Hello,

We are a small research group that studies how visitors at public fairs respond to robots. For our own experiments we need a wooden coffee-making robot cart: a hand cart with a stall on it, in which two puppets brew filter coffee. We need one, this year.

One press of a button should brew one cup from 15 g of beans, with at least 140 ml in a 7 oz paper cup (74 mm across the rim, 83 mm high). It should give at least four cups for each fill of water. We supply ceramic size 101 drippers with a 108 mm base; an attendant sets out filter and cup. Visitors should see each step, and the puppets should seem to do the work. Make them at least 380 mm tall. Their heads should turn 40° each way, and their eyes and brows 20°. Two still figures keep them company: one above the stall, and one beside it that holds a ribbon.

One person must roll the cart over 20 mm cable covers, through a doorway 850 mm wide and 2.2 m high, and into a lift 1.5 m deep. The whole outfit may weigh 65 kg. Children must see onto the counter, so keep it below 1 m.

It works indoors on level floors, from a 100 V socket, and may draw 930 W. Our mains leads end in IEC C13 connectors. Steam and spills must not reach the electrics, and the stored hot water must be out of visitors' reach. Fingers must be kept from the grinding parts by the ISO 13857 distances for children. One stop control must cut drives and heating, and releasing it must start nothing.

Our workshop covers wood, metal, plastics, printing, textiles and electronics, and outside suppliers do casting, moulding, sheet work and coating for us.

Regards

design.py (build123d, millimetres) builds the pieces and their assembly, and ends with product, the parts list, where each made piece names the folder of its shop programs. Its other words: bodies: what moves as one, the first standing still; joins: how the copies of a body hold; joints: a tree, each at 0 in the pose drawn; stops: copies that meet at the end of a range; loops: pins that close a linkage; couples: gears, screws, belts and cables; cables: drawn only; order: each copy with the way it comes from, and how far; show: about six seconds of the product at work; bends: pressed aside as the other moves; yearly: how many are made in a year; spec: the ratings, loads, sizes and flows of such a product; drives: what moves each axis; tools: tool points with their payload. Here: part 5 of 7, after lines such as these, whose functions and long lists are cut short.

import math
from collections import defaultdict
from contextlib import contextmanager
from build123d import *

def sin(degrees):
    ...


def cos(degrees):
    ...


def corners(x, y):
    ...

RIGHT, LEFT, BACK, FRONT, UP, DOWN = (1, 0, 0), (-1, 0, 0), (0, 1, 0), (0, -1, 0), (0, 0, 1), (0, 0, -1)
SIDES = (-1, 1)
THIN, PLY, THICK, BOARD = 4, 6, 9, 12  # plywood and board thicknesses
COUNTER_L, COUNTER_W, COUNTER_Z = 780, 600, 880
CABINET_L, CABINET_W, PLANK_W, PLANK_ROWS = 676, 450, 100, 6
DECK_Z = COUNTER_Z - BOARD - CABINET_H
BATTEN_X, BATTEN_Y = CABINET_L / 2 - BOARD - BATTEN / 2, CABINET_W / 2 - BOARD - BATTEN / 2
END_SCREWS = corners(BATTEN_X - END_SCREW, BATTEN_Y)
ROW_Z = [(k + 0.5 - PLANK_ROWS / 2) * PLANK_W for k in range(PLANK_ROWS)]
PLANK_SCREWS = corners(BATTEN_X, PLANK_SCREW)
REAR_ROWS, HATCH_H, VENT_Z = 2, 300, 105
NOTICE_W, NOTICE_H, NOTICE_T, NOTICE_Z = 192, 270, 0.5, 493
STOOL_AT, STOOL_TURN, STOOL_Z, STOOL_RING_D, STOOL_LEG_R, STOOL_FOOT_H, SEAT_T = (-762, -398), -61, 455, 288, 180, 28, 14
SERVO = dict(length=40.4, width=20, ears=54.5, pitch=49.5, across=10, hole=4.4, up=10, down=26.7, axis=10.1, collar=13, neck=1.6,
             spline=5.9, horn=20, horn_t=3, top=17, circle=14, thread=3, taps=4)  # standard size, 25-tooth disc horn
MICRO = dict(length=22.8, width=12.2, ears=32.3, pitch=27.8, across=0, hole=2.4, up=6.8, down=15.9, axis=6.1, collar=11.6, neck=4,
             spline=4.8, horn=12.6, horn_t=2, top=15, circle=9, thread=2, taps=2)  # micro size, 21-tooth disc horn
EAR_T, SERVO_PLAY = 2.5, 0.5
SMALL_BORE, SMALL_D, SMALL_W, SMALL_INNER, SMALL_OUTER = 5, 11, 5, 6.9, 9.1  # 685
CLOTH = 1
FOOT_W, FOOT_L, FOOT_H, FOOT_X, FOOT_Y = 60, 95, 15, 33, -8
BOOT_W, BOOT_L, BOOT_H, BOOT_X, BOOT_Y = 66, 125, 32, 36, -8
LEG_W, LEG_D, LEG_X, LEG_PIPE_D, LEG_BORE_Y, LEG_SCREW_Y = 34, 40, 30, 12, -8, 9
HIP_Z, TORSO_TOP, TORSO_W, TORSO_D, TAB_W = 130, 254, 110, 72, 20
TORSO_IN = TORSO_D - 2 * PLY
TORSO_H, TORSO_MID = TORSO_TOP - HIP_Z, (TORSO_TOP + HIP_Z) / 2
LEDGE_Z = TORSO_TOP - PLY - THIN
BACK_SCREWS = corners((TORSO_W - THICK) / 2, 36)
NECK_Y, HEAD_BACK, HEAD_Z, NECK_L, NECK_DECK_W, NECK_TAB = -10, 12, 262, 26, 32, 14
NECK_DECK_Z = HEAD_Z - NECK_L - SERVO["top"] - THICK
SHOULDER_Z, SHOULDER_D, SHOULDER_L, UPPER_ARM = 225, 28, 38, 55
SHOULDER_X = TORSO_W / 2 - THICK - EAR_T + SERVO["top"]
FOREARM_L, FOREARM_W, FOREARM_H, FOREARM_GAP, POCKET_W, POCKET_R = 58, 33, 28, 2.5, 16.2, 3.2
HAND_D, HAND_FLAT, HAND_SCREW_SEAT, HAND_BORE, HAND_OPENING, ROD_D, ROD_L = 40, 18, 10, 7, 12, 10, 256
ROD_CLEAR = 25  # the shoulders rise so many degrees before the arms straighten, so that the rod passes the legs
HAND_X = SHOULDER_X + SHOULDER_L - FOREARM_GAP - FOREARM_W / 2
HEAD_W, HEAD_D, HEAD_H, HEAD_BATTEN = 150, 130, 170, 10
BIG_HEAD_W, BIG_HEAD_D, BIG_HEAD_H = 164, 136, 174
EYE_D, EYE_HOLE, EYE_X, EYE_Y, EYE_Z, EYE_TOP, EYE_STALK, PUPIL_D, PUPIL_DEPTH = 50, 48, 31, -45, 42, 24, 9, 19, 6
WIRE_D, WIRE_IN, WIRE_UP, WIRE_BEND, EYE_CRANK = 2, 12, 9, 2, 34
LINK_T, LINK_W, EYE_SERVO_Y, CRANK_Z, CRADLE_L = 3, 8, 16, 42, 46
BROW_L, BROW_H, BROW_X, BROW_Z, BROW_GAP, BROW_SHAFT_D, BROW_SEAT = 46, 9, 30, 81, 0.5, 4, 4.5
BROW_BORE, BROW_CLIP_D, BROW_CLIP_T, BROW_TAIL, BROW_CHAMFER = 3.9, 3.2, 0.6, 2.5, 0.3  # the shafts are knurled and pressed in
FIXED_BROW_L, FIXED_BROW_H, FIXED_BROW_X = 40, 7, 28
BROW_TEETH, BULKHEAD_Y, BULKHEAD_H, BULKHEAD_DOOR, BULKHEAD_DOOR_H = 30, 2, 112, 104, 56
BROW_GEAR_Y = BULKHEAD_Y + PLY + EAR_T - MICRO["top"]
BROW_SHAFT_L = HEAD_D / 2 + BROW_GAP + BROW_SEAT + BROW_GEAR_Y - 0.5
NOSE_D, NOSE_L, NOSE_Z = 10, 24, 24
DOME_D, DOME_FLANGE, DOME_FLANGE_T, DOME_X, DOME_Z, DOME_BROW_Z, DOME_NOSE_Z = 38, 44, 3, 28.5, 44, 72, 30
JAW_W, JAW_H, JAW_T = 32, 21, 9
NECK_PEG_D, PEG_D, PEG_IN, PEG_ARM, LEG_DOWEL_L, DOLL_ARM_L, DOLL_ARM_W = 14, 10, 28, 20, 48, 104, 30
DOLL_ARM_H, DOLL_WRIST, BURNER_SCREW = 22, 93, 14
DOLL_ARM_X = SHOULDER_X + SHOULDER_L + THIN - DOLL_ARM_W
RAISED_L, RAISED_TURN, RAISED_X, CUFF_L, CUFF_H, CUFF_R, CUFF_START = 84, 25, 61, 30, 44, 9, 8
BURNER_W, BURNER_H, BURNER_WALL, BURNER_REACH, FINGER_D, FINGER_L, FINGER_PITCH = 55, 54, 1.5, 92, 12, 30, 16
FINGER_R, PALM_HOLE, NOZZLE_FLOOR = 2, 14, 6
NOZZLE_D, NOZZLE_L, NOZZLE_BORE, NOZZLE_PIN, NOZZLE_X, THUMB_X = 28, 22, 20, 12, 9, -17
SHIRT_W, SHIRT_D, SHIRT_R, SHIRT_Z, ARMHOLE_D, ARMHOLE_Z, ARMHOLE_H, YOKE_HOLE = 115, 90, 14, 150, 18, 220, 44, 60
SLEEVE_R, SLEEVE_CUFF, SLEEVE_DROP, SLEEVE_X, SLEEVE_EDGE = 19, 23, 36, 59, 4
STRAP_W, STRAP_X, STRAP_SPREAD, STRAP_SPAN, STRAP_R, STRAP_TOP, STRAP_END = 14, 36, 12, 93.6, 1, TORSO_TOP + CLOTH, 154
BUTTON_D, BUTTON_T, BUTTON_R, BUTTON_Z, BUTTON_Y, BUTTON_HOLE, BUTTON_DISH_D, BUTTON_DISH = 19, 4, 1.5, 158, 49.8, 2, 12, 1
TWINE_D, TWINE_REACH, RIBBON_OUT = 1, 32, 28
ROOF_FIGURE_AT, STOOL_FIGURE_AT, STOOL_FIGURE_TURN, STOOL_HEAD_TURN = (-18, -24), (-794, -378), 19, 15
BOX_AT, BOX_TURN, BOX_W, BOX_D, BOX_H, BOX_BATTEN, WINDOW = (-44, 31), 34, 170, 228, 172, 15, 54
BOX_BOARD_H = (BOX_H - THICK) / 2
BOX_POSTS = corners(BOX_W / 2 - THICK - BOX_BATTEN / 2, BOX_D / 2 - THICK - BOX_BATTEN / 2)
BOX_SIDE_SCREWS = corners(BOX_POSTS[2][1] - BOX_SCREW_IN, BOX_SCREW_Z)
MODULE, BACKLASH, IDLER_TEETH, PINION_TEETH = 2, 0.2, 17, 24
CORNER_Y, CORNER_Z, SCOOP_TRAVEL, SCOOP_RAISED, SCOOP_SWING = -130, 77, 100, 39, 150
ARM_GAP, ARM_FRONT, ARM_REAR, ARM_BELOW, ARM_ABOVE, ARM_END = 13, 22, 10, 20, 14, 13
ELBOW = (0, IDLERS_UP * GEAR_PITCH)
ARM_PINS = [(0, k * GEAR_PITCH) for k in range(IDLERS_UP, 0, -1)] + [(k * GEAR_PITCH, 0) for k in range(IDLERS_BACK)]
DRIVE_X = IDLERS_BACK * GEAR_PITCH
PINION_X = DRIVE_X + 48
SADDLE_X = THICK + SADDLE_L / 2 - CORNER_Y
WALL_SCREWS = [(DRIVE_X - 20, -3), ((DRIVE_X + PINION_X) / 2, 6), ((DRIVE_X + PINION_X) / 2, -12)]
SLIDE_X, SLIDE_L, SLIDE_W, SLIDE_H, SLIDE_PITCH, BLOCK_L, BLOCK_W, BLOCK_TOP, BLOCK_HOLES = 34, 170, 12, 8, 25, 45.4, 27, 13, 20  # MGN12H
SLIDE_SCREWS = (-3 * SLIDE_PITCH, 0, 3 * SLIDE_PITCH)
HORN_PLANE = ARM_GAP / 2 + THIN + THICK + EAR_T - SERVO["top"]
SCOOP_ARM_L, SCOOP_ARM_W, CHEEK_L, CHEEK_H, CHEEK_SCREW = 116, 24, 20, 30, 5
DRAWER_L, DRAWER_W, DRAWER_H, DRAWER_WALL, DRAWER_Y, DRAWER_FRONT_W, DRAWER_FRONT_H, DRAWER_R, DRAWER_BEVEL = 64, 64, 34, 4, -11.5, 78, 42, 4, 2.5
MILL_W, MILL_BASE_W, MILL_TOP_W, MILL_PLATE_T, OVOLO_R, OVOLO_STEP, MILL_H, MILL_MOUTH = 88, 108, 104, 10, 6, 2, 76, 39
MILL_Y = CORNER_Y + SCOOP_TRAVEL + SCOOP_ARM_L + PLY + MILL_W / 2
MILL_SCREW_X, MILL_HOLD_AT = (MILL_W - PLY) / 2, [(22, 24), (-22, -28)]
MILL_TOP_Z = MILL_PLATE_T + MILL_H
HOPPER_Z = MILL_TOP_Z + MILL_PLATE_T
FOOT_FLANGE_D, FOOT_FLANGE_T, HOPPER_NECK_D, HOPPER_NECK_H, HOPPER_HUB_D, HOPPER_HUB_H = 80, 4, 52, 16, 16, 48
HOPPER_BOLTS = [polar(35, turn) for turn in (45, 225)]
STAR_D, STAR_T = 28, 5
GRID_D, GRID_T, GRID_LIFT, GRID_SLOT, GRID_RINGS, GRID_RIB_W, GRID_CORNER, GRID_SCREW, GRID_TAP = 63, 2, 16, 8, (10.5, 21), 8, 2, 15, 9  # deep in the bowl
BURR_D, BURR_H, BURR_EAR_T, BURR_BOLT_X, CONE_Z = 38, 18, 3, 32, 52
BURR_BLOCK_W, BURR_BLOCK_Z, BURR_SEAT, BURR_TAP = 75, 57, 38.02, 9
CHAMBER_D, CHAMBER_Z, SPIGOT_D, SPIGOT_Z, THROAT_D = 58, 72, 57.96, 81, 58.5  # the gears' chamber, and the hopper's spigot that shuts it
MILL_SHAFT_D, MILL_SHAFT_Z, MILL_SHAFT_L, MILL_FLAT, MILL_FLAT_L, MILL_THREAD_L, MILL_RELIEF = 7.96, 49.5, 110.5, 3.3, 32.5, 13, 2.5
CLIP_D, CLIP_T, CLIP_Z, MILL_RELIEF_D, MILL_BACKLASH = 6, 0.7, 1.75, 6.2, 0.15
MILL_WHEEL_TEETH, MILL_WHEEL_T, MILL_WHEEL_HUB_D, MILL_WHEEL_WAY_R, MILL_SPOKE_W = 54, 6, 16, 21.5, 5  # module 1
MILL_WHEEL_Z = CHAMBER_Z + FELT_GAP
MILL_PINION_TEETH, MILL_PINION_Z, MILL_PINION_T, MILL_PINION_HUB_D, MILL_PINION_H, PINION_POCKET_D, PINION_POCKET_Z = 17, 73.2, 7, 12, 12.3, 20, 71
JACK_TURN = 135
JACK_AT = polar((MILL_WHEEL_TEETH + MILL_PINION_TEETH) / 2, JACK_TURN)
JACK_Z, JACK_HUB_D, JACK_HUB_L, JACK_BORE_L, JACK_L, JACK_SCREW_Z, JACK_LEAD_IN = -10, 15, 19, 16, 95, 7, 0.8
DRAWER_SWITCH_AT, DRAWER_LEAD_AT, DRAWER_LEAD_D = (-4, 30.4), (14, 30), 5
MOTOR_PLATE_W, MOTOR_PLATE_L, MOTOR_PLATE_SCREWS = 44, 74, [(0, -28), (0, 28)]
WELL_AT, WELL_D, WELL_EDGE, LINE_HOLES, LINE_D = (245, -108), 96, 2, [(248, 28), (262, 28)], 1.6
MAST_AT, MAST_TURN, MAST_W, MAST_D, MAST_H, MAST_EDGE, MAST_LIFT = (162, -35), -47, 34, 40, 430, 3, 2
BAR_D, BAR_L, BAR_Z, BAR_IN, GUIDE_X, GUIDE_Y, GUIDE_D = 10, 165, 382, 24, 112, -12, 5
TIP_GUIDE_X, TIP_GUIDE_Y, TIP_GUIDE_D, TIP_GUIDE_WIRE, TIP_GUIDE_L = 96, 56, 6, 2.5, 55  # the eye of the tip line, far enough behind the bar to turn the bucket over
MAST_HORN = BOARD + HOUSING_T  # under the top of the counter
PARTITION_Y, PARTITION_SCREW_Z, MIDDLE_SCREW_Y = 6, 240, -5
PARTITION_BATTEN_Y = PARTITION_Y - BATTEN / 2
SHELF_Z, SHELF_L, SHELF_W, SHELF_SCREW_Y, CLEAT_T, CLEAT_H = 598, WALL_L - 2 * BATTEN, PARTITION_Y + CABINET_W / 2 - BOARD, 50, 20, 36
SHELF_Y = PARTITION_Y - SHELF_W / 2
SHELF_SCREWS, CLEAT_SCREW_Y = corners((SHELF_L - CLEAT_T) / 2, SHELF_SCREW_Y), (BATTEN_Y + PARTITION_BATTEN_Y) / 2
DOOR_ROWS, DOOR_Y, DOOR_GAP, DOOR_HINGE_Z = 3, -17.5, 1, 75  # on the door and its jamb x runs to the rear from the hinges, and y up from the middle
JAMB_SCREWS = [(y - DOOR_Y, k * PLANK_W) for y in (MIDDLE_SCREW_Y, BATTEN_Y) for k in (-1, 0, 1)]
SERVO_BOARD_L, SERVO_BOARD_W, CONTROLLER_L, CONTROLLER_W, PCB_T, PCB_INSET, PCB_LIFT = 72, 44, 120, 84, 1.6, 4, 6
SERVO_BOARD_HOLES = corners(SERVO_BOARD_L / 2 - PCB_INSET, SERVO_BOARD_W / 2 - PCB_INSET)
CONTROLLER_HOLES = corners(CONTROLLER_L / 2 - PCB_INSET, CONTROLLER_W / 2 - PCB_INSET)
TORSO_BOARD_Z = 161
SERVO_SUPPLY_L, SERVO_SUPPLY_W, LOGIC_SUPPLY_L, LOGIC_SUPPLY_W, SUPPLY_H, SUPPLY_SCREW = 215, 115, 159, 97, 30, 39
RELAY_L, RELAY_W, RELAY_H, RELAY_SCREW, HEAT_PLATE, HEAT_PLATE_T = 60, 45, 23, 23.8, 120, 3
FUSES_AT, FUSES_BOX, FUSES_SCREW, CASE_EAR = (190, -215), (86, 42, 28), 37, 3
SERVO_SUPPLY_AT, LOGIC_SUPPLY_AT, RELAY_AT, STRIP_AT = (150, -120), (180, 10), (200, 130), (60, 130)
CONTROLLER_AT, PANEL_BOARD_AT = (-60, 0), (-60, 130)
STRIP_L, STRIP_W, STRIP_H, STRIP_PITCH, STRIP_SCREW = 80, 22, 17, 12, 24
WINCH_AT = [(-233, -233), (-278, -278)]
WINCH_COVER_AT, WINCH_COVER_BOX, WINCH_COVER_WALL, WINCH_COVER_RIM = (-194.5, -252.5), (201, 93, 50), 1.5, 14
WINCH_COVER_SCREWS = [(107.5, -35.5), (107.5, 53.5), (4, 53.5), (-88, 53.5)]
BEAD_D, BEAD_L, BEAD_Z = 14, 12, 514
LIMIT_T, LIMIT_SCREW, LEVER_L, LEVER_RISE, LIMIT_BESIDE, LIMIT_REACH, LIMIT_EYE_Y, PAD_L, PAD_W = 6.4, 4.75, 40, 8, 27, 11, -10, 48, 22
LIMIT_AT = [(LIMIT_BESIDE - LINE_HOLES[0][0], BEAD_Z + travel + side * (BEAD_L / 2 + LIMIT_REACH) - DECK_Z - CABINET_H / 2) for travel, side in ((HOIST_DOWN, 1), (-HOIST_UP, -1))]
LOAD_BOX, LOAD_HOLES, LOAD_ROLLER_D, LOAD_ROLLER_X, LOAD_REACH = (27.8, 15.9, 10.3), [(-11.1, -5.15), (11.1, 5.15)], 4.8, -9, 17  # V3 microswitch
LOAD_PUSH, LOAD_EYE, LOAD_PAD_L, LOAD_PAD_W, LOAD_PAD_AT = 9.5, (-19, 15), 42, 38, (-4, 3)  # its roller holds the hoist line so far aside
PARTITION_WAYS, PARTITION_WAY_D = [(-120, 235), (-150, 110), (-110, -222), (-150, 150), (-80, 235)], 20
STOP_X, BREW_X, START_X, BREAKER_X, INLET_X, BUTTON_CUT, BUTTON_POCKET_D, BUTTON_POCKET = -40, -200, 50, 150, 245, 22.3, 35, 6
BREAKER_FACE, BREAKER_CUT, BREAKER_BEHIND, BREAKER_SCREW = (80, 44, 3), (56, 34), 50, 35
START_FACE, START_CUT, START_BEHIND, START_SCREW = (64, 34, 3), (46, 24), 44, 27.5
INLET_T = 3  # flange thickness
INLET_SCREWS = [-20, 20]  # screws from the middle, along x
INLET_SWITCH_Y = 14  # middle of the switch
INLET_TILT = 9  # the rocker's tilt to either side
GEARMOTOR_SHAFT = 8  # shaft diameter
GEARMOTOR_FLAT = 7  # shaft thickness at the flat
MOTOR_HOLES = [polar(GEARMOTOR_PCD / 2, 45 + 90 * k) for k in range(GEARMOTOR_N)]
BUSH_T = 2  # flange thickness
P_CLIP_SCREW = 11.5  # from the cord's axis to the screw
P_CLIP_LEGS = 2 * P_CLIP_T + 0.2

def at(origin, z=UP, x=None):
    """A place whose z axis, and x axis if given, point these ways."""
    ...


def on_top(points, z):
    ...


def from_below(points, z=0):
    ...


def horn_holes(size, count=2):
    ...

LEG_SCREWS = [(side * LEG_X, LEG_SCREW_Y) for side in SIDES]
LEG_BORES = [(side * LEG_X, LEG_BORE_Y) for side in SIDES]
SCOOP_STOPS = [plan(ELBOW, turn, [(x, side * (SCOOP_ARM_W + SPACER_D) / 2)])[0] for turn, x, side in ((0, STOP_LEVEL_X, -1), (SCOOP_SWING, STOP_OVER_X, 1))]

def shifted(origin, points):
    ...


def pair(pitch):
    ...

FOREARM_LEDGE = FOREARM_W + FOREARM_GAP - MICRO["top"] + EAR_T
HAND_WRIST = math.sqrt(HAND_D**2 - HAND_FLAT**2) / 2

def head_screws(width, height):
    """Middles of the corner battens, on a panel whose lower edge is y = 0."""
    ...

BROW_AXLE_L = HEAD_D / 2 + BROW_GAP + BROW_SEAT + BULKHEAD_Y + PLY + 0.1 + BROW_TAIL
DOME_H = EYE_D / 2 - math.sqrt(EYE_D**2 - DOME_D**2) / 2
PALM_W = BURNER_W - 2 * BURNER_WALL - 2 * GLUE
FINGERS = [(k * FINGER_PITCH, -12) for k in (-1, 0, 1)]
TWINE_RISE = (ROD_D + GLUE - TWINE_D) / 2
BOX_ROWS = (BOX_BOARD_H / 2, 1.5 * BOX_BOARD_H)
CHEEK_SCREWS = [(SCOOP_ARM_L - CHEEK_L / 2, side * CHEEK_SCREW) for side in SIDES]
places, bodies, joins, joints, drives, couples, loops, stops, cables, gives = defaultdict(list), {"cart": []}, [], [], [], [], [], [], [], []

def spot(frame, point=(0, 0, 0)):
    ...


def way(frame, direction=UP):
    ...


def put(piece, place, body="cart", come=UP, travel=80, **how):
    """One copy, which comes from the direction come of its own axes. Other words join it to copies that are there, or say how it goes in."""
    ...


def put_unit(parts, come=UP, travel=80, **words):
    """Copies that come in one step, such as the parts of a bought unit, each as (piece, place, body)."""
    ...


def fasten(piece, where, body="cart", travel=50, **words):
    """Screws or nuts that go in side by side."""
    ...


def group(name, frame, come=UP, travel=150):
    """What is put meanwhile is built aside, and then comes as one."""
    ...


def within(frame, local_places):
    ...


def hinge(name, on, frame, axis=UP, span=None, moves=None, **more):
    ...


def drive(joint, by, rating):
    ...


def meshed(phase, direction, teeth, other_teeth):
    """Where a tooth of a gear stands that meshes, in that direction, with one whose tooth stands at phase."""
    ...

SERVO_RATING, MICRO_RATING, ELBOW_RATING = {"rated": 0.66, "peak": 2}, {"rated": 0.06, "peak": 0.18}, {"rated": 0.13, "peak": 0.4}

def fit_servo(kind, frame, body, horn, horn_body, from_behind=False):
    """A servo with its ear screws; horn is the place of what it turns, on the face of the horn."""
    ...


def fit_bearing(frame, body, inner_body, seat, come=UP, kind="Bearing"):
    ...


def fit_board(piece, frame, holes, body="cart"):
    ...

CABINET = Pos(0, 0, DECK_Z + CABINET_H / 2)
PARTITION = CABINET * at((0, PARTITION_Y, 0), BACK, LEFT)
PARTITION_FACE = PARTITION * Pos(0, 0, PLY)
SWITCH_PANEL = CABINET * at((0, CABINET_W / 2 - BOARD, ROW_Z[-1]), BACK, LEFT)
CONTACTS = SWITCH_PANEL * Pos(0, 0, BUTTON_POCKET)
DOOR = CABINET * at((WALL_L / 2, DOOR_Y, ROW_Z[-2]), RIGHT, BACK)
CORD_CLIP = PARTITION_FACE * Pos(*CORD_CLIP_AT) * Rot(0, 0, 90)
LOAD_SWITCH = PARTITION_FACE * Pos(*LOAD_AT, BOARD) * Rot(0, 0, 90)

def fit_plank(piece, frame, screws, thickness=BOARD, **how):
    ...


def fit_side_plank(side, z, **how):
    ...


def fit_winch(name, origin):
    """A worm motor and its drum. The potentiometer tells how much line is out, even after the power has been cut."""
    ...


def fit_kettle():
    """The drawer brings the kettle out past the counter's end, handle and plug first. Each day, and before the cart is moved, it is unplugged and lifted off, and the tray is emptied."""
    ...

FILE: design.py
def build_cabinet():
    for x, y in corners(BATTEN_X, BATTEN_Y):
        put("Corner batten", CABINET * at((x, y, 0), (0, y, 0), (0, 0, x * y)), come=(x * y / abs(x * y), 0, 0), travel=300)
    fasten("WOOD 4x40", from_below(END_SCREWS, DECK_Z - BOARD))
    for side, rows in zip(SIDES, (ROW_Z, ROW_Z[:-DOOR_ROWS - 1])):
        put("Partition batten", CABINET * at((side * BATTEN_X, PARTITION_BATTEN_Y, 0), BACK, (0, 0, side)), travel=100)
        for z in rows:
            fit_side_plank(side, z)
    fit_plank("Jamb", DOOR, JAMB_SCREWS)

    with group("partition", PARTITION, BACK, 620):
        partition = put("Partition", PARTITION)
        for name, origin in zip(("hoist", "tip"), WINCH_AT):
            fit_winch(name, origin)
        for origin in PARTITION_WAYS:
            put("Grommet", PARTITION * Pos(*origin), travel=15, snap=partition)
        for piece, origin in (("Servo supply", SERVO_SUPPLY_AT), ("Logic supply", LOGIC_SUPPLY_AT)):
            put(piece, PARTITION_FACE * Pos(*origin))
            fasten("ISO7045 M3x10", within(PARTITION, from_below(shifted(origin, pair(SUPPLY_SCREW)))))
        relay = PARTITION_FACE * Pos(*RELAY_AT)
        put("Heat plate", relay)
        put("Relay", relay * Pos(0, 0, HEAT_PLATE_T))
        fasten("ISO7045 M4x16", within(relay, on_top(pair(RELAY_SCREW), HEAT_PLATE_T + CASE_EAR)))
        fasten("ISO4032 M4", within(relay, from_below(pair(RELAY_SCREW), -PLY)))
        put("Fuse block", PARTITION_FACE * Pos(*FUSES_AT))
        fasten("ISO7045 M3x12", within(PARTITION_FACE, on_top(shifted(FUSES_AT, pair(FUSES_SCREW)), CASE_EAR)))
        fasten("ISO4032 M3", within(PARTITION, from_below(shifted(FUSES_AT, pair(FUSES_SCREW)))))
        put("Cord clip", CORD_CLIP)
        fasten("ISO7045 M4x12", [CORD_CLIP * Pos(P_CLIP_SCREW, 0, P_CLIP_LEGS)])
        fasten("ISO4032 M4", within(CORD_CLIP, from_below([(P_CLIP_SCREW, 0)], -PLY)))
        put("Terminal strip", PARTITION_FACE * Pos(*STRIP_AT))
        fasten("ISO7045 M3x16", within(PARTITION_FACE, on_top(shifted(STRIP_AT, pair(STRIP_SCREW)), 4)))
        fasten("ISO4032 M3", within(PARTITION, from_below(shifted(STRIP_AT, pair(STRIP_SCREW)))))
        fit_board("Controller", PARTITION_FACE * Pos(*CONTROLLER_AT), CONTROLLER_HOLES)
        fit_board("Servo board", PARTITION_FACE * Pos(*PANEL_BOARD_AT), SERVO_BOARD_HOLES)
        for origin, upper in zip(LIMIT_AT, (True, False)):
            place, over = PARTITION_FACE * Pos(*origin), Rot(180 * upper, 0, 0)
            put("Switch pad", place * Pos(0, 0, THICK / 2) * over, come=DOWN if upper else UP, glue=partition)
            switch = place * Pos(0, 0, THICK + LIMIT_T / 2) * over * Pos(0, 0, -LIMIT_T / 2)
            put_unit([("Limit switch", switch, "cart"), ("Limit lever", switch, "cart")], DOWN if upper else UP)
            fasten("TAPPING 2.2x13", within(place, on_top(pair(LIMIT_SCREW), THICK + LIMIT_T)))
            put("Guide eye", place * at((-LIMIT_BESIDE, -LIMIT_EYE_Y if upper else LIMIT_EYE_Y, LINE_HOLES[0][1] - PARTITION_Y - PLY), BACK, RIGHT), come=FRONT, travel=20)
        # The hoist line bends about 14 degrees each way over this switch's roller. It opens at 12 N, three times the full bucket's weight, and so stops
        # the winch when the bail meets its eye or the bucket snags, wherever mast and hand stand.
        put("Load pad", LOAD_SWITCH * Pos(0, 0, -BOARD), glue=partition)
        put("Guide eye", LOAD_SWITCH * at((*LOAD_EYE, LOAD_BOX[2] / 2), LEFT, BACK), come=FRONT, travel=20)
        put_unit([("Load switch", LOAD_SWITCH, "cart"), ("Load lever", LOAD_SWITCH, "cart")])
        fasten("TAPPING 2.9x19", within(LOAD_SWITCH, on_top(LOAD_HOLES, LOAD_BOX[2])))
        put("Winch cover", PARTITION * Pos(*WINCH_COVER_AT), come=DOWN)  # bedded in silicone, when the motors are wired
        cover_screws = shifted(WINCH_COVER_AT, WINCH_COVER_SCREWS)
        fasten("ISO7045 M3x12", within(PARTITION, from_below(cover_screws, -CASE_EAR)))
        fasten("ISO4032 M3", within(PARTITION_FACE, on_top(cover_screws, 0)))
    fasten("WOOD 3x20", within(PARTITION, on_top(corners(BATTEN_X, PARTITION_SCREW_Z), PLY)))
    put("Bead", Pos(*LINE_HOLES[0], BEAD_Z - BEAD_L / 2), "bead", come=BACK, travel=300)

    for side in SIDES:
        cleat = Pos(side * (SHELF_L - CLEAT_T) / 2, SHELF_Y, SHELF_Z - BOARD - CLEAT_H / 2) * Rot(0, 0, 90 * side)
        put("Cleat", cleat, come=BACK, travel=30)
        fasten("WOOD 4x40", [cleat * at((x, CLEAT_T / 2, 0), BACK) for x, _ in pair(CLEAT_SCREW_Y)])
    put("Shelf", Pos(0, SHELF_Y, SHELF_Z - BOARD), come=FRONT, travel=300)
    fasten("WOOD 3x25", on_top(shifted((0, SHELF_Y), SHELF_SCREWS), SHELF_Z))
    fit_kettle()
    for z in ROW_Z:  # these planks come off for the winches' motors and the mast's servo
        fit_plank("Plank", CABINET * at((0, BOARD - CABINET_W / 2, z), FRONT, RIGHT), PLANK_SCREWS)
    put("Notice", at(((NOTICE_W - CABINET_L) / 2, -CABINET_W / 2, NOTICE_Z + NOTICE_H / 2), FRONT, RIGHT), travel=15, glue="Plank-5")  # by its top edge
    for z in ROW_Z[:REAR_ROWS]:
        fit_plank("Plank", CABINET * at((0, CABINET_W / 2 - BOARD, z), BACK, LEFT), PLANK_SCREWS)
    with group("switch panel", SWITCH_PANEL, UP, 100):
        put("Switch panel", SWITCH_PANEL)
        for name, x in (("Stop", STOP_X), ("Brew", BREW_X)):
            put(name + " button", SWITCH_PANEL * Pos(x, 0, BOARD))
            put(name + " contacts", CONTACTS * Pos(x, 0), come=DOWN)
        for piece, x, face, screw_x in (("Start switch", START_X, START_FACE, START_SCREW), ("Breaker", BREAKER_X, BREAKER_FACE, BREAKER_SCREW)):
            place = SWITCH_PANEL * Pos(x, 0, BOARD)
            put(piece, place)
            fasten("ISO7045 M3x20", within(place, on_top(pair(screw_x), face[2])))
            fasten("ISO4032 M3", within(place, from_below(pair(screw_x), -BOARD)))
        inlet = SWITCH_PANEL * Pos(INLET_X, 0, BOARD)
        socket = put_unit([("Inlet", inlet, "cart"), ("Inlet rocker", inlet, "mains switch")])
        fasten("ISO10642 M3x20", within(inlet, on_top(pair(INLET_SCREWS[1]), INLET_T + 0.16)))
        fasten("ISO4032 M3", within(inlet, from_below(pair(INLET_SCREWS[1]), -BOARD)))
    hinge("mains switch", "cart", inlet * Pos(0, INLET_SWITCH_Y, INLET_T - 1), BACK, (0, 2 * INLET_TILT), holds_by=socket)
    fasten("WOOD 3x30", within(SWITCH_PANEL, on_top(PLANK_SCREWS, BOARD)))


def dress_front(frame, body, torso_top):
    """Yoke, and the front of shirt and overalls."""
    shirt = put("Shirt half", frame * Pos(0, 0, SHIRT_Z), body, FRONT, 60)
    yoke = put("Yoke", frame * Pos(0, 0, TORSO_TOP), body, travel=30, sew=shirt, glue=torso_top)
    trousers = put("Trouser half", frame, body, FRONT, 70)
    for side in SIDES:
        put("Button", frame * at((side * STRAP_X, -BUTTON_Y, BUTTON_Z), FRONT, RIGHT), body, travel=20, sew=trousers)
    return shirt, yoke, trousers


def dress_back(frame, body, shirt, yoke, trousers):
    """The rest, which comes off alone to open the back. Returns the straps and the rear of the overalls."""
    put("Shirt half", frame * Pos(0, 0, SHIRT_Z) * Rot(0, 0, 180), body, FRONT, 60, sew=[shirt, yoke])
    straps = [put("Strap", frame * Rot(0, 0, turn) * Pos(STRAP_X, 0, STRAP_TOP), body, in_place="threaded", sew=[yoke, trousers]) for turn in (0, 180)]
    return straps, put("Trouser half", frame * Rot(0, 0, 180), body, FRONT, 70, sew=[*straps, trousers])


def limb(frame, side, x, origin, lift):
    """A place on an arm's axis: z points outward, and x along the limb, which is lifted forward from hanging."""
    return frame * at((side * x, *origin), (side, 0, 0), (0, -sin(lift), -cos(lift)))


def close_head(head, body, piece, ends, width, height):
    """The screwed panels that hold a head's box together."""
    for frame in ends:
        put(piece, head * frame, body, travel=40)
        fasten("WOOD 2x16", within(head * frame, on_top(head_screws(width, height), THIN)), body, 25)


def build_head(who, frame, gaze, frown):
    """The head of a working puppet, on its neck."""
    body, eyes = who + " head", [who + " right eye", who + " left eye"]
    crank_body, link_body, brows = who + " eye crank", who + " eye link", [who + " right brow", who + " left brow"]
    servo_place = frame * Pos(0, EYE_SERVO_Y, CRANK_Z - MICRO["top"])
    crank = frame * Pos(0, EYE_SERVO_Y, CRANK_Z) * Rot(0, 0, gaze)
    pin = Pos(*spot(crank, (0, EYE_CRANK, LINK_T))) * Location((0, 0, 0), frame.orientation)
    with group(who + " head floor", frame, UP, 60):
        floor = put("Head floor", frame, body)
        for side, eye_body in zip(SIDES, eyes):
            post, eye = frame * Pos(side * EYE_X, EYE_Y, 0), frame * Pos(side * EYE_X, EYE_Y, EYE_Z) * Rot(0, 0, gaze)
            with group(eye_body, frame, UP, 30):
                ball = put("Eyeball", eye, eye_body)
                put("Pupil", eye * at((0, PUPIL_DEPTH - EYE_D / 2, 0), FRONT), eye_body, travel=15, glue=ball)
                put("Eye wire", eye, eye_body, BACK, 25, glue=ball)
                fasten("ISO4762 M4x70", [post * Pos(0, 0, EYE_Z + EYE_TOP + 0.2)], body, 75)
                put("ISO4032 M4", post * Pos(0, 0, PLY), body, DOWN, 20)
            fasten("ISO4032 M4", [post * at((0, 0, 0), DOWN)], body, 15)
            hinge(eye_body, body, eye)
            loops.append({"between": [link_body, eye_body], "at": spot(eye, (0, EYE_CRANK, CRANK_Z + 1.5 * LINK_T - EYE_Z)), "axis": way(frame)})
        put("Cradle", frame * at((0, EYE_SERVO_Y + BOARD / 2, PLY), FRONT, RIGHT), body, BACK, 60, glue=floor)
        eye_servo = fit_servo("Micro servo", servo_place, body, crank, crank_body)
        put("Eye crank", crank, crank_body, travel=30)
        fasten("ISO7045 M2x5", within(crank, on_top(horn_holes(MICRO), LINK_T)), crank_body, 20)
        put("Eye link", pin, link_body, travel=40)
        fasten("ISO7045 M2x10", [pin * Pos(0, 0, LINK_T + 0.2)], crank_body, 20)
        fasten("ISO4032 M2", [pin * at((0, 0, -LINK_T), DOWN)], crank_body, 8)
    fasten("ISO4762 M3x35", within(frame, on_top(shifted((0, -HEAD_BACK), horn_holes(SERVO, 4)), PLY)), body, 80)
    hinge(who + " eyes", body, crank, span=(-25 - gaze, 25 - gaze), moves=crank_body)
    hinge(link_body, crank_body, pin)
    drive(who + " eyes", eye_servo, {**MICRO_RATING, "speed": 300})

    axes = [frame * at((side * BROW_X, 0, BROW_Z), FRONT, RIGHT) * Rot(0, 0, side * frown) for side in SIDES]  # z points out of the face
    gear_planes = [axes[0] * Pos(0, 0, -BROW_GEAR_Y), axes[1] * Pos(0, 0, -BROW_GEAR_Y) * Rot(0, 0, meshed(0, 0, BROW_TEETH, BROW_TEETH))]
    tip = HEAD_D / 2 + BROW_GAP
    with group(who + " brow works", frame, UP, 130):
        put("Bulkhead", frame * at((0, BULKHEAD_Y + PLY, 0), FRONT, RIGHT), body, glue=floor)
        brow_servo = fit_servo("Micro servo", frame * at((-BROW_X, BULKHEAD_Y + PLY + EAR_T, BROW_Z), FRONT, LEFT), body, gear_planes[0], brows[0], from_behind=True)
        gears = [put("Brow gear", gear_planes[0], brows[0], travel=20)]
        fasten("ISO7045 M2x6", within(gear_planes[0], on_top(horn_holes(MICRO), THIN)), brows[0], 20)
        shafts = [put("Brow shaft", axes[0] * Pos(0, 0, tip + BROW_SEAT - BROW_SHAFT_L), brows[0], travel=20, press=gears[0])]
        with group(who + " second brow", axes[1], UP, 30):
            shafts.append(put("Brow axle", axes[1] * Pos(0, 0, tip + BROW_SEAT - BROW_AXLE_L), brows[1]))
            gears.append(put("Brow gear", gear_planes[1], brows[1], DOWN, 30, press=shafts[1]))
            put("Gear spacer", axes[1] * Pos(0, 0, 0.3 - BULKHEAD_Y), brows[1], DOWN, 30)
        put("Brow clip", axes[1] * Pos(0, 0, tip + BROW_SEAT - BROW_AXLE_L + BROW_TAIL - BROW_CLIP_T), brows[1], LEFT, 12)
    hinge(who + " brows", body, axes[0], span=(frown - 25, frown + 25), moves=brows[0])
    hinge(brows[1], body, axes[1])
    couples.append({"follows": brows[1], "drive": who + " brows", "ratio": -1, "between": gears[::-1]})
    drive(who + " brows", brow_servo, {**MICRO_RATING, "speed": 300})

    rods = head_screws(HEAD_D, HEAD_H)
    lower = [put("Head batten", frame * Pos(0, y, z), body, (0, y / abs(y), 0), 40, glue=floor) for y, z in rods[::2]]
    face = put("Face panel", frame * at((0, THIN - HEAD_D / 2, 0), FRONT, RIGHT), body, travel=30, glue=[floor, lower[0]])
    back = put("Head back", frame * at((0, HEAD_D / 2 - THIN, 0), BACK, LEFT), body, travel=30, glue=[floor, lower[1]])
    upper = [put("Head batten", frame * Pos(0, y, z), body, travel=40, glue=panel) for (y, z), panel in zip(rods[1::2], (face, back))]
    put("Head top", frame * Pos(0, 0, HEAD_H - THIN), body, travel=30, glue=upper)
    put("Nose", frame * at((0, THIN - HEAD_D / 2, NOSE_Z), FRONT), body, travel=20, glue=face)
    for axis, brow, shaft in zip(axes, brows, shafts):
        put("Brow", axis * Pos(0, 0, tip), brow, travel=20, press=shaft)
    close_head(frame, body, "Head side", [at((side * (HEAD_W / 2 - THIN), 0, 0), (side, 0, 0), (0, side, 0)) for side in SIDES], HEAD_D, HEAD_H)


def stand_legs(frame, foot_piece, height, offset):
    """Feet and legs; frame lies one FOOT_H under the legs."""
    legs, feet = [], []
    for side in SIDES:
        feet.append(put(foot_piece, frame * Pos(side * offset[0], offset[1], FOOT_H - height / 2) * Rot(0, 90 - 90 * side, 0), come=(0, 0, side)))
        legs.append(put("Leg", frame * Pos(side * LEG_X, 0, FOOT_H), glue=feet[-1]))
    return feet, legs


puppets = {}
TORSO_BOARD = at((0, -TORSO_IN / 2, TORSO_BOARD_Z), BACK, LEFT)  # its sockets face the open back

def build_puppet(who, frame, turn, lifts, bends, gaze, frown, holds_rod):
    """A working puppet. Lifts and bends are the angles of its right and left shoulder and elbow."""
    head_body = who + " head"
    head = frame * Pos(0, NECK_Y, HEAD_Z) * Rot(0, 0, turn)
    uppers, fores = ([f"{who} {side} {link}" for side in ("right", "left")] for link in ("upper arm", "forearm"))
    shoulders = [limb(frame, side, SHOULDER_X, (0, SHOULDER_Z), lift) for side, lift in zip(SIDES, lifts)]
    elbows = [limb(frame, side, SHOULDER_X + FOREARM_GAP, (-UPPER_ARM * sin(lift), SHOULDER_Z - UPPER_ARM * cos(lift)), lift + bend + 180) for side, lift, bend in zip(SIDES, lifts, bends)]
    shoulder_servos, elbow_servos, forearms, hands, hand_places = [], [], [], [], []
    with group(who, frame, UP, 60):
        with group(who + " legs", frame):
            hip = put("Hip plate", frame * Pos(0, 0, HIP_Z))
            for side in SIDES:
                leg = put("Leg", frame * Pos(side * LEG_X, 0, FOOT_H), come=DOWN, glue=hip)
                put("Foot", frame * Pos(side * FOOT_X, FOOT_Y, FOOT_H / 2) * Rot(0, 90 - 90 * side, 0), come=(0, 0, -side), glue=leg)
            fasten("WOOD 4x30", within(frame, on_top(LEG_SCREWS, HIP_Z + PLY)))
        sides = []
        for side, shoulder, upper in zip(SIDES, shoulders, uppers):
            inner = frame * at((side * (TORSO_W / 2 - THICK), 0, SHOULDER_Z), (side, 0, 0), UP)
            with group(f"{who} side {side + 2}", inner, UP, 60):
                sides.append(put("Torso side", inner, glue=hip))
                shoulder_servos.append(fit_servo("Servo", inner * Pos(0, 0, -EAR_T), "cart", shoulder, upper, from_behind=True))
        chest = frame * at((0, -TORSO_IN / 2, TORSO_MID), FRONT, RIGHT)
        with group(who + " chest", chest, UP, 40):
            wall = put("Chest", chest)
            fit_board("Servo board", frame * TORSO_BOARD, SERVO_BOARD_HOLES)
        fasten("WOOD 2.5x16", within(chest, on_top(BACK_SCREWS, PLY)), travel=25)
        with group(who + " neck drive", frame, BACK, 80):
            deck = frame * at((0, 0, NECK_DECK_Z), UP, FRONT)
            put("Neck deck", deck, glue=wall)
            neck_servo = fit_servo("Servo", deck * Pos(-NECK_Y, 0, THICK), "cart", head * Pos(0, 0, -NECK_L), head_body)
        ledge = put("Bearing ledge", frame * Pos(0, 0, LEDGE_Z), travel=30, glue=sides)
        top = put("Shoulder plate", frame * Pos(0, 0, LEDGE_Z + THIN), travel=30, glue=[ledge, *sides])
        ring = fit_bearing(frame * Pos(0, NECK_Y, LEDGE_Z + THIN), "cart", head_body, top)
        front = dress_front(frame, "cart", top)
        put("Neck", head * Pos(0, 0, -NECK_L), head_body, travel=40, glue=ring)
        for k, (side, shoulder, elbow, upper, fore) in enumerate(zip(SIDES, shoulders, elbows, uppers, fores)):
            plate = shoulder * Pos(0, 0, SHOULDER_L)
            with group(f"{who} arm {k + 1}", shoulder, UP, 60):
                wood = put("Forearm", elbow, fore)
                elbow_servos.append(fit_servo("Elbow servo", elbow * Pos(0, 0, FOREARM_LEDGE - EAR_T), fore, plate * Pos(UPPER_ARM, 0, 0), upper, from_behind=True))
                hand_place = elbow * at((-FOREARM_L - HAND_WRIST, 0, FOREARM_W / 2), LEFT, UP if holds_rod else BACK)
                hands.append(put("Open hand" if side > 0 else "Hand" if holds_rod else "Plain hand", hand_place, fore, travel=30, glue=wood))
                hand_places.append(hand_place)
                forearms.append(wood)
                fasten("TAPPING 2.9x25", [hand_place * Pos(0, 0, -HAND_SCREW_SEAT)], fore, 60)
                arm = put("Upper arm", plate, upper, travel=20)
                fasten("ISO7045 M2x6", within(plate, on_top(shifted((UPPER_ARM, 0), horn_holes(MICRO)), THIN)), upper, 20)
                put("Shoulder", shoulder, upper, DOWN, 20, glue=arm)
            fasten("ISO10642 M3x45", within(plate, on_top(horn_holes(SERVO), THIN)), upper)
            put("Sleeve", shoulder * Pos(0, 0, SLEEVE_X - SHOULDER_X), upper, travel=60, glue=arm)
        if holds_rod:  # the rod only mimes the grinding; both shoulders, and both elbows, are driven together
            put("Rod", hand_places[0] * at((ROD_L / 2 - HAND_X, 0, 0), LEFT), fores[0], DOWN, 280, glue=hands[0])  # it slides in the other hand
        build_head(who, head * Pos(0, HEAD_BACK, 0), gaze, frown)
        back = frame * at((0, TORSO_IN / 2, TORSO_MID), BACK, LEFT)
        put("Back", back, travel=30)  # last, when every lead is plugged in
        fasten("WOOD 2.5x16", within(back, on_top(BACK_SCREWS, PLY)), travel=25)
        _, seat = dress_back(frame, "cart", *front)
    gives.extend([cloth, limb_copy] for cloth in (front[-1], seat) for limb_copy in forearms + hands)  # the arm brushes the baggy cloth aside
    fasten("WOOD 4x50", within(frame, from_below(LEG_SCREWS, -BOARD)), travel=60)
    hinge(who + " neck", "cart", head, span=(-45 - turn, 45 - turn), moves=head_body)
    drive(who + " neck", neck_servo, {**SERVO_RATING, "speed": 90})
    raised = {"after": {f"{who} {side} shoulder": ROD_CLEAR for side in ("right", "left")}} if holds_rod else {}
    for k, side in enumerate(("right", "left")):
        shoulder, elbow = f"{who} {side} shoulder", f"{who} {side} elbow"
        axis = (0, 0, -SIDES[k])
        hinge(shoulder, "cart", shoulders[k], axis, (-20 - lifts[k], 100 - lifts[k]), uppers[k])
        hinge(elbow, uppers[k], elbows[k] * Pos(0, 0, FOREARM_W), axis, (-bends[k], 90 - bends[k]), fores[k], **raised)
        drive(shoulder, shoulder_servos[k], {**SERVO_RATING, "speed": 120})
        drive(elbow, elbow_servos[k], {**ELBOW_RATING, "speed": 120})
    puppets[who] = dict(frame=frame, head=head * Pos(0, HEAD_BACK, 0), shoulders=shoulders, elbows=elbows, uppers=uppers, fores=fores, hands=hand_places)


def fit_hand(piece, place, arm):
    name = put(piece, place, travel=30, glue=arm)
    fasten("TAPPING 2.9x25", [place * Pos(0, 0, -HAND_SCREW_SEAT)], travel=60)
    return name


def fit_doll_arm(name, frame, side, trunk, with_burner):
    """An arm that hangs, or one that holds a burner out in front."""
    lift = 90 * with_burner
    place = limb(frame, side, DOLL_ARM_X, (0, SHOULDER_Z), lift)
    peg = put("Arm peg", limb(frame, side, TORSO_W / 2 - PEG_IN, (0, SHOULDER_Z), lift), travel=40, glue=trunk)
    with group(name, place, UP, 40):
        arm = put("Burner arm" if with_burner else "Doll arm", place, glue=peg)
        if with_burner:
            unit = frame * Pos(side * (DOLL_ARM_X + DOLL_ARM_W + BURNER_W / 2), -BURNER_REACH, SHOULDER_Z) * Rot(0, 90 - 90 * side, 0)
            case = put("Burner case", unit, come=RIGHT)
            palm = put("Palm", unit, glue=case)
            fasten("WOOD 3x45", [place * at((BURNER_REACH - BURNER_SCREW, 0, 0), DOWN)])
            put("Nozzle", unit * at((NOZZLE_X, -BURNER_W / 2, 0), FRONT), travel=30, glue=palm)
            put("Finger", unit * at((THUMB_X, PALM_HOLE - PALM_W / 2, 0), FRONT), travel=30, glue=palm)
            for x, y in FINGERS:
                put("Finger", unit * at((x, y, side * (BURNER_H / 2 - PALM_HOLE)), (0, 0, side)), travel=30, glue=palm)
        else:
            fit_hand("Plain hand", place * at((DOLL_WRIST + HAND_WRIST, 0, DOLL_ARM_W / 2), RIGHT, UP), arm)
    put("Sleeve", limb(frame, side, SLEEVE_X, (0, SHOULDER_Z), lift), travel=60, glue=arm)


STOOL_FIGURE = Pos(*STOOL_FIGURE_AT, STOOL_Z + BOOT_H - FOOT_H) * Rot(0, 0, STOOL_FIGURE_TURN)
RAISED_ARM = STOOL_FIGURE * Pos(RAISED_X, 0, SHOULDER_Z) * Rot(0, 0, -RAISED_TURN)
RAISED_HAND = RAISED_ARM * at((RAISED_L + HAND_WRIST, 0, 0), RIGHT, FRONT)
RIBBON = Pos(*spot(RAISED_HAND, (RIBBON_OUT, -TWINE_RISE, 0))) * Rot(0, 0, STOOL_FIGURE_TURN + STOOL_HEAD_TURN) * at((0, CLOTH / 2, -1), FRONT, RIGHT)


def fit_raised_arm(trunk):
    peg = put("Short peg", limb(STOOL_FIGURE, 1, TORSO_W / 2 - PEG_IN, (0, SHOULDER_Z), 0), travel=40, glue=trunk)
    with group("raised arm", STOOL_FIGURE, RIGHT, 40):
        arm = put("Raised arm", RAISED_ARM, glue=peg)
        put("Cuff", RAISED_ARM * at((CUFF_START, 0, 0), RIGHT, BACK), travel=90, glue=arm)
        fist = fit_hand("Hand", RAISED_HAND, arm)
    ribbon = put("Ribbon", RIBBON, travel=20)
    put("Twine", RAISED_HAND, in_place="tied", tie=[fist, ribbon])


def build_figure(who, frame, on_roof):
    """An inert figure: the same looks, on a solid trunk. Returns its feet."""
    head = frame * Pos(0, NECK_Y, HEAD_Z) * Rot(0, 0, 0 if on_roof else STOOL_HEAD_TURN) * Pos(0, HEAD_BACK, 0)
    feet, legs = stand_legs(frame, "Foot", FOOT_H, (FOOT_X, FOOT_Y)) if on_roof else stand_legs(frame, "Boot", BOOT_H, (BOOT_X, BOOT_Y))
    dowels = []
    for leg, foot_copy, (x, y) in zip(legs, feet, LEG_BORES):
        put("Leg dowel", frame * Pos(x, y, 0), travel=HIP_Z, glue=[leg, foot_copy])
        dowels.append(put("Leg dowel", frame * Pos(x, y, HIP_Z - LEG_DOWEL_L / 2), glue=leg))
    trunk = put("Trunk", frame * Pos(0, 0, HIP_Z), travel=40, glue=dowels)
    straps, _ = dress_back(frame, "cart", *dress_front(frame, "cart", trunk))
    fit_doll_arm(who + " right arm", frame, -1, trunk, on_roof)
    if on_roof:
        fit_doll_arm(who + " left arm", frame, 1, trunk, True)
    else:
        fit_raised_arm(trunk)
        put("Neckerchief", frame * at((0, -STRAP_SPAN / 2 - CLOTH, HEAD_Z - 2), FRONT, RIGHT), travel=20, sew=straps)
    peg = put("Neck peg", frame * Pos(0, NECK_Y, TORSO_TOP - PEG_IN), travel=40, glue=trunk)
    with group(who + " head", head, UP, 60):
        floor = put("Big head floor", head, glue=peg)
        put("Neck block", head * Pos(0, -HEAD_BACK, PLY), glue=[floor, peg])
        rods = head_screws(BIG_HEAD_W, BIG_HEAD_H)
        lower = [put("Big head batten", head * Pos(x, 0, z) * Rot(0, 0, 90), glue=floor) for x, z in rods[::2]]
        walls = [put("Big head side", head * at((side * (BIG_HEAD_W / 2 - THIN), 0, 0), (side, 0, 0), (0, side, 0)), glue=[floor, batten]) for side, batten in zip(SIDES, lower)]
        upper = [put("Big head batten", head * Pos(x, 0, z) * Rot(0, 0, 90), glue=wall) for (x, z), wall in zip(rods[1::2], walls)]
        put("Big head top", head * Pos(0, 0, BIG_HEAD_H - THIN), glue=upper)
        face_place = head * at((0, THIN - BIG_HEAD_D / 2, 0), FRONT, RIGHT)
        with group(who + " face", face_place, UP, 30):
            face = put("Big face", face_place)
            for side in SIDES:
                eye = put("Dome eye", face_place * Pos(side * DOME_X, DOME_Z, 0), come=DOWN, travel=20, glue=face)
                put("Pupil", face_place * Pos(side * DOME_X, DOME_Z, DOME_H - PUPIL_DEPTH), travel=20, glue=eye)
                put("Fixed brow", face_place * Pos(side * FIXED_BROW_X, DOME_BROW_Z, THIN) * Rot(0, 0, side * 6), travel=20, glue=face)
            put("Nose", face_place * Pos(0, DOME_NOSE_Z, 0), travel=20, glue=face)
        fasten("WOOD 2x16", within(face_place, on_top(rods, THIN)), travel=25)
        put("Jaw", face_place * Pos(0, JAW_H / 2 - 9 * on_roof, 0), travel=20, glue=floor)
        close_head(head, "cart", "Big head back", [at((0, BIG_HEAD_D / 2 - THIN, 0), BACK, LEFT)], BIG_HEAD_W, BIG_HEAD_H)
    return feet


BOX = Pos(*BOX_AT, COUNTER_Z) * Rot(0, 0, BOX_TURN)
BOX_FLOOR = BOX * Pos(0, BOX_D / 2, 0)
ARM = BOX * at((0, CORNER_Y, CORNER_Z), RIGHT, BACK)  # x runs into the box, y up
MILL = BOX * Pos(0, MILL_Y, BOX_H)
JACK = MILL * Pos(*JACK_AT)
MOTOR = JACK * Pos(0, 0, -THICK - PLY)
DRAWER_SWITCH = MILL * Pos(*DRAWER_SWITCH_AT, MILL_PLATE_T + PCB_LIFT) * Rot(0, 0, 180)
SCOOP = ARM * Pos(*ELBOW) * Rot(0, 0, SCOOP_RAISED)
ARM_SERVOS = [ARM * at((x, 0, HORN_PLANE + SERVO["top"]), DOWN, FRONT) for x in (DRIVE_X, PINION_X)]


def build_scoop_arm(saddle):
    axles = ARM_PINS + [(DRIVE_X, 0)]
    phases = [SCOOP_RAISED]
    for (x0, y0), (x1, y1) in zip(axles, axles[1:]):
        phases.append(meshed(phases[-1], math.degrees(math.atan2(y1 - y0, x1 - x0)), IDLER_TEETH, IDLER_TEETH))
    wheels = ["scoop"] + [f"idler {k}" for k in range(1, len(ARM_PINS))] + ["scoop drive"]
    outer = ARM_GAP / 2 + THIN
    with group("scoop arm", BOX, UP, 120):
        wall = put("Servo wall", ARM * Pos(0, 0, outer), "carriage", glue=saddle)
        put("Right arm plate", ARM * Pos(0, 0, ARM_GAP / 2), "carriage", DOWN, 20, glue=wall)
        fasten("WOOD 3x12", within(ARM, from_below(WALL_SCREWS, ARM_GAP / 2)), "carriage", 20)
        units, driven = [], []
        for frame, x, phase, piece, body in zip(ARM_SERVOS, (DRIVE_X, PINION_X), (phases[-1], -90), ("Drive gear", "Slide pinion"), ("scoop drive", "slide pinion")):
            horn = ARM * Pos(x, 0, HORN_PLANE) * Rot(0, 0, phase) * Rot(180, 0, 0)
            units.append(fit_servo("Servo", frame, "carriage", horn, body, from_behind=True))
            driven.append(put(piece, horn, body, travel=20))
            fasten("ISO7045 M3x10", within(horn, on_top(horn_holes(SERVO), PLY)), body, 20)
        pins = fasten("Board spacer", within(ARM, from_below(SCOOP_STOPS, ARM_GAP / 2)), "carriage", 20)
        fasten("ISO7045 M3x16", within(ARM, from_below(SCOOP_STOPS, ARM_GAP / 2 - PCB_LIFT)), "carriage", 20)
        fasten("ISO4032 M3", within(ARM, on_top(SCOOP_STOPS, outer)), "carriage", 10)
        for piece, points in (("Axle sleeve", ARM_PINS), ("Axle spacer", ARM_PINS[1:]), ("Axle shim", [ELBOW])):
            fasten(piece, within(ARM, from_below(points, ARM_GAP / 2)), "carriage", 20)
        gears = []
        for (x, y), phase, body in zip(ARM_PINS[1:], phases[1:], wheels[1:]):
            with group(body, ARM, DOWN, 20):
                gears.append(put("Idler", ARM * Pos(x, y, -BOARD / 2) * Rot(0, 0, phase), body))
                fit_bearing(ARM * Pos(x, y, -SMALL_W / 2), body, "carriage", gears[-1], kind="Small")
        with group("scoop", ARM, DOWN, 20):
            gears.insert(0, put("Scoop arm", SCOOP * Pos(0, 0, -BOARD / 2), "scoop"))
            for side in SIDES:
                fit_bearing(SCOOP * at((0, 0, side * (BOARD / 2 - SMALL_W)), (0, 0, side)), "scoop", "carriage", gears[0], kind="Small")
            cheeks = [put("Cheek", SCOOP * at((CHEEK_SCREWS[0][0], 0, side * BOARD / 2), (0, 0, side), RIGHT), "scoop", travel=20, glue=gears[0]) for side in SIDES]
            for side in SIDES:
                fasten("WOOD 2x8", [SCOOP * at((x, y, side * (BOARD / 2 + THIN)), (0, 0, side)) for x, y in CHEEK_SCREWS], "scoop", 25)
            front_place = SCOOP * at((SCOOP_ARM_L, 0, 0), RIGHT, DOWN)
            front = put("Drawer front", front_place, "scoop", travel=20, glue=cheeks)
            fasten("WOOD 2.5x20", [front_place * Pos(0, 0, PLY)], "scoop", 25)
            put("Drawer", SCOOP * at((SCOOP_ARM_L + PLY, DRAWER_Y - DRAWER_H / 2, 0), BACK, RIGHT), "scoop", RIGHT, 20, glue=front)
        fasten("Axle spacer", within(ARM, from_below(ARM_PINS[1:], -SMALL_W / 2)), "carriage", 20)
        fasten("Axle shim", within(ARM, from_below([ELBOW], -BOARD / 2)), "carriage", 20)
        put("Left arm plate", ARM * Pos(0, 0, -outer), "carriage", DOWN, 20)
        fasten("ISO7045 M3x25", within(ARM, from_below(ARM_PINS, -outer)), "carriage", 30)
        fasten("ISO4032 M3", within(ARM, on_top(ARM_PINS, outer)), "carriage", 10)
    gears.append(driven[0])
    joints.append({"name": "scoop slide", "type": "slide", "on": "cart", "moves": "carriage", "at": spot(BOX, (SLIDE_X, CORNER_Y + SADDLE_X, THICK + SLIDE_H)),
                   "axis": way(BOX, BACK), "range": [0, SCOOP_TRAVEL], "after": {"scoop elbow": -SCOOP_RAISED}})
    hinge("slide pinion", "carriage", ARM * Pos(PINION_X, 0, HORN_PLANE))
    couples.append({"follows": "slide pinion", "drive": "scoop slide", "ratio": -360 / (math.pi * MODULE * PINION_TEETH), "between": [driven[1], "Rack-1"]})
    hinge("scoop elbow", "carriage", SCOOP, span=(-SCOOP_RAISED, SCOOP_SWING - SCOOP_RAISED), moves="scoop")
    for k in range(1, len(axles)):
        hinge(wheels[k], "carriage", ARM * Pos(*axles[k]))
        couples.append({"follows": wheels[k], "drive": wheels[k - 1] if k > 1 else "scoop elbow", "ratio": -1, "between": [gears[k], gears[k - 1]]})
    # The lower stop lines the drawer up with the mill's mouth, whatever the play in the gears; the upper one knocks the last grounds out.
    stops.extend({"joint": "scoop elbow", "at": angle - SCOOP_RAISED, "between": [gears[0], pin]} for angle, pin in zip((0, SCOOP_SWING), pins))
    drive("scoop elbow", units[0], {"rated": 0.26, "peak": 0.78, "speed": 150})  # what nine waxed meshes leave of the servo; swung so fast, the grounds stay in until over the filter
    drive("scoop slide", units[1], {"rated": 25, "peak": 75, "speed": 40})


def build_mill():
    lid = BOX_FLOOR * Pos(0, 0, BOX_H - THICK)
    pinion = JACK * Rot(0, 0, meshed(0, JACK_TURN, MILL_WHEEL_TEETH, MILL_PINION_TEETH))
    with group("lid and mill", BOX, BACK, 240):
        put("Box lid", lid)
        with group("mill body", MILL, UP, 30):
            base = put("Mill base", MILL)
            fasten("Board spacer", within(DRAWER_SWITCH, on_top(pair(LIMIT_SCREW), -PCB_LIFT)), travel=20)
            _, lever = put_unit([("Limit switch", DRAWER_SWITCH, "cart"), ("Limit lever", DRAWER_SWITCH, "cart")], travel=20)
            fasten("TAPPING 2.2x19", within(DRAWER_SWITCH, on_top(pair(LIMIT_SCREW), LIMIT_T)), travel=25)
            sides = [put("Mill side", MILL * at((x, 0, MILL_PLATE_T), RIGHT, BACK), come=BACK, glue=base) for x, _ in pair(MILL_SCREW_X)]
            fasten("WOOD 2x20", within(MILL, from_below(pair(MILL_SCREW_X))), travel=25)
            put("Mill back", MILL * at((0, MILL_W / 2 - PLY, MILL_PLATE_T + MILL_H / 2), BACK, LEFT), travel=20, glue=[base, *sides])
            put("Mill front", MILL * at((0, PLY - MILL_W / 2, MILL_PLATE_T + (MILL_H + MILL_MOUTH) / 2), FRONT, RIGHT), travel=20, glue=sides)
        fasten("WOOD 3x16", within(MILL, from_below(MILL_HOLD_AT, -THICK)), travel=25)
        with group("mill drive", MILL, DOWN, 120):
            put("Motor plate", MOTOR)
            motor = put_unit([("Mill gearbox", MOTOR, "cart"), ("Mill motor shaft", pinion * Pos(0, 0, -THICK - PLY), "mill pinion"), ("Mill motor", MOTOR, "cart")], DOWN, 30)[:2]
            fasten("ISO7045 M3x12", within(MOTOR, on_top(MOTOR_HOLES, PLY)), travel=20)
            put("Jack shaft", pinion * Pos(0, 0, JACK_Z), "mill pinion", travel=30)
            fasten("ISO4026 M3x4", [pinion * at((GEARMOTOR_FLAT - GEARMOTOR_SHAFT / 2 + 4, 0, JACK_Z + JACK_SCREW_Z), RIGHT)], "mill pinion", 20)
        fasten("TAPPING 2.9x13", within(MOTOR, from_below(MOTOR_PLATE_SCREWS)), travel=20)
        top, foot_place = MILL * Pos(0, 0, MILL_TOP_Z), MILL * Pos(0, 0, HOPPER_Z)
        with group("grinder", MILL, UP, 60):
            housing = put("Burr housing", top)
            put("Bush", JACK * Pos(0, 0, PINION_POCKET_Z), travel=30, press=housing)
            put("Ring burr", MILL * Pos(0, 0, CHAMBER_Z), come=DOWN, travel=30)
            fasten("ISO7045 M3x10", within(MILL, from_below(pair(BURR_BOLT_X), BURR_BLOCK_Z - BURR_EAR_T)), travel=15)
            put("Felt seal", MILL * Pos(0, 0, CHAMBER_Z), travel=30, glue=housing)
            large = put("Mill wheel", MILL * Pos(0, 0, MILL_WHEEL_Z), "mill spindle", travel=30)
            small = put("Mill pinion", pinion * Pos(0, 0, MILL_PINION_Z), "mill pinion", travel=30)
            put("Mill top", top, travel=20)
            with group("hopper", MILL, UP, 30):
                hopper = put("Hopper foot", foot_place)
                put("Bush", MILL * at((0, 0, SPIGOT_Z + BUSH_T), DOWN), travel=30, press=hopper)
                put("Bush", foot_place * Pos(0, 0, HOPPER_HUB_H), travel=20, press=hopper)
                put("Felt seal", MILL * at((0, 0, SPIGOT_Z), DOWN), travel=20, glue=hopper)
            fasten("ISO7045 M3x20", within(foot_place, on_top(HOPPER_BOLTS, FOOT_FLANGE_T)), travel=25)
            put("Bowl", foot_place * Pos(0, 0, HOPPER_NECK_H), travel=50, glue=hopper)
            grid = foot_place * Pos(0, 0, HOPPER_NECK_H + GRID_LIFT)
            fasten("Grid spacer", within(grid, on_top(pair(GRID_SCREW), -GRID_LIFT)), travel=40)
            put("Finger grid", grid, travel=30)
            fasten("ISO4762 M3x25", within(grid, on_top(pair(GRID_SCREW), GRID_T)), travel=45)
            put("Mill spindle", MILL * Pos(0, 0, MILL_SHAFT_Z), "mill spindle", travel=110)
            put("Cone burr", MILL * Pos(0, 0, CONE_Z), "mill spindle", DOWN, 30)
            put("Spindle clip", MILL * Pos(0, 0, CONE_Z - CLIP_T), "mill spindle", LEFT, 15)
            star = foot_place * Pos(0, 0, HOPPER_HUB_H + BUSH_T)
            put("Star nut", star, "mill spindle", travel=30)
            fasten("DIN1587 M8", [star * Pos(0, 0, STAR_T)], "mill spindle", 20)
        fasten("WOOD 2x20", within(top, on_top(corners(MILL_SCREW_X, 26), MILL_PLATE_T)), travel=22)
    fasten("WOOD 2.5x20", within(lid, on_top(BOX_POSTS, THICK)), travel=25)
    hinge("mill spindle", "cart", foot_place)
    hinge("mill pinion", "cart", MOTOR)
    couples.append({"follows": "mill pinion", "drive": "mill spindle", "ratio": -MILL_WHEEL_TEETH / MILL_PINION_TEETH, "between": [small, large]})
    gives.append([lever, "Drawer-1"])  # the mill runs only while the drawer presses this switch, and so shuts the mouth
    drive("mill spindle", motor, {"rated": 4, "peak": 8, "speed": 205})


def build_box():
    with group("dark box", BOX, UP, 60):
        floor = put("Box floor", BOX_FLOOR)
        put("Rack", ARM * Pos(PINION_X, -MODULE * PINION_TEETH / 2, HORN_PLANE - PLY), come=BACK, travel=30, glue=floor)
        runner = BOX * Pos(SLIDE_X, CORNER_Y + SADDLE_X, THICK)
        put_unit([("Slide rail", BOX_FLOOR * Pos(SLIDE_X, 0, THICK), "cart"), ("Slide block", runner, "carriage")], travel=30)
        fasten("TAPPING 2.9x9.5", within(BOX_FLOOR, on_top([(SLIDE_X, y) for y in SLIDE_SCREWS], THICK + SLIDE_H - 4.5)), travel=20, aside={"Slide block-1": [round(10 * v, 3) for v in way(BOX, BACK)]})
        saddle = put("Saddle", runner * Pos(0, 0, BLOCK_TOP), "carriage", travel=30)
        fasten("ISO7045 M3x12", within(runner, on_top(corners(BLOCK_HOLES / 2, BLOCK_HOLES / 2), BLOCK_TOP + THICK)), "carriage", 20)
        battens = [put("Box batten", BOX_FLOOR * Pos(x, y, THICK) * Rot(0, 0, 0 if y > 0 else 180), glue=floor) for x, y in BOX_POSTS]
        lower = put("Box front", BOX * at((0, THICK, BOX_BOARD_H), FRONT, LEFT), travel=30, glue=[floor, *battens[:2]])
        build_scoop_arm(saddle)
        put("Box front", BOX * at((0, THICK, BOX_BOARD_H), FRONT, RIGHT), come=BACK, travel=50, glue=[lower, *battens[:2]])
        for side in SIDES:
            for z in BOX_ROWS:
                board = BOX_FLOOR * at((side * (BOX_W / 2 - THICK), 0, z), (side, 0, 0), (0, side, 0))
                put("Box side", board, travel=20)
                fasten("WOOD 2.5x20", within(board, on_top(BOX_SIDE_SCREWS, THICK)), travel=25)
        build_mill()
        back = put("Box back", BOX * at((0, BOX_D - THICK, BOX_BOARD_H), BACK, LEFT), travel=30, glue=[floor, *battens[2:]])
    fasten("WOOD 4x40", within(BOX_FLOOR, from_below(BOX_POSTS, -BOARD)))
    stops.extend([{"joint": "scoop slide", "at": 0, "between": [saddle, lower]}, {"joint": "scoop slide", "at": SCOOP_TRAVEL, "between": [saddle, back]}])


MAST_FOOT = Pos(*MAST_AT, COUNTER_Z)
MAST = MAST_FOOT * Rot(0, 0, MAST_TURN) * Pos(0, 0, MAST_LIFT)
MAST_SERVO = MAST_FOOT * Pos(0, 0, -MAST_HORN - SERVO["top"])
GUIDE = MAST * Pos(GUIDE_X, GUIDE_Y, BAR_Z)
TIP_GUIDE = MAST * Pos(TIP_GUIDE_X, TIP_GUIDE_Y, BAR_Z) * Rot(0, 0, 180)  # the two eyes set the way that the bucket pours
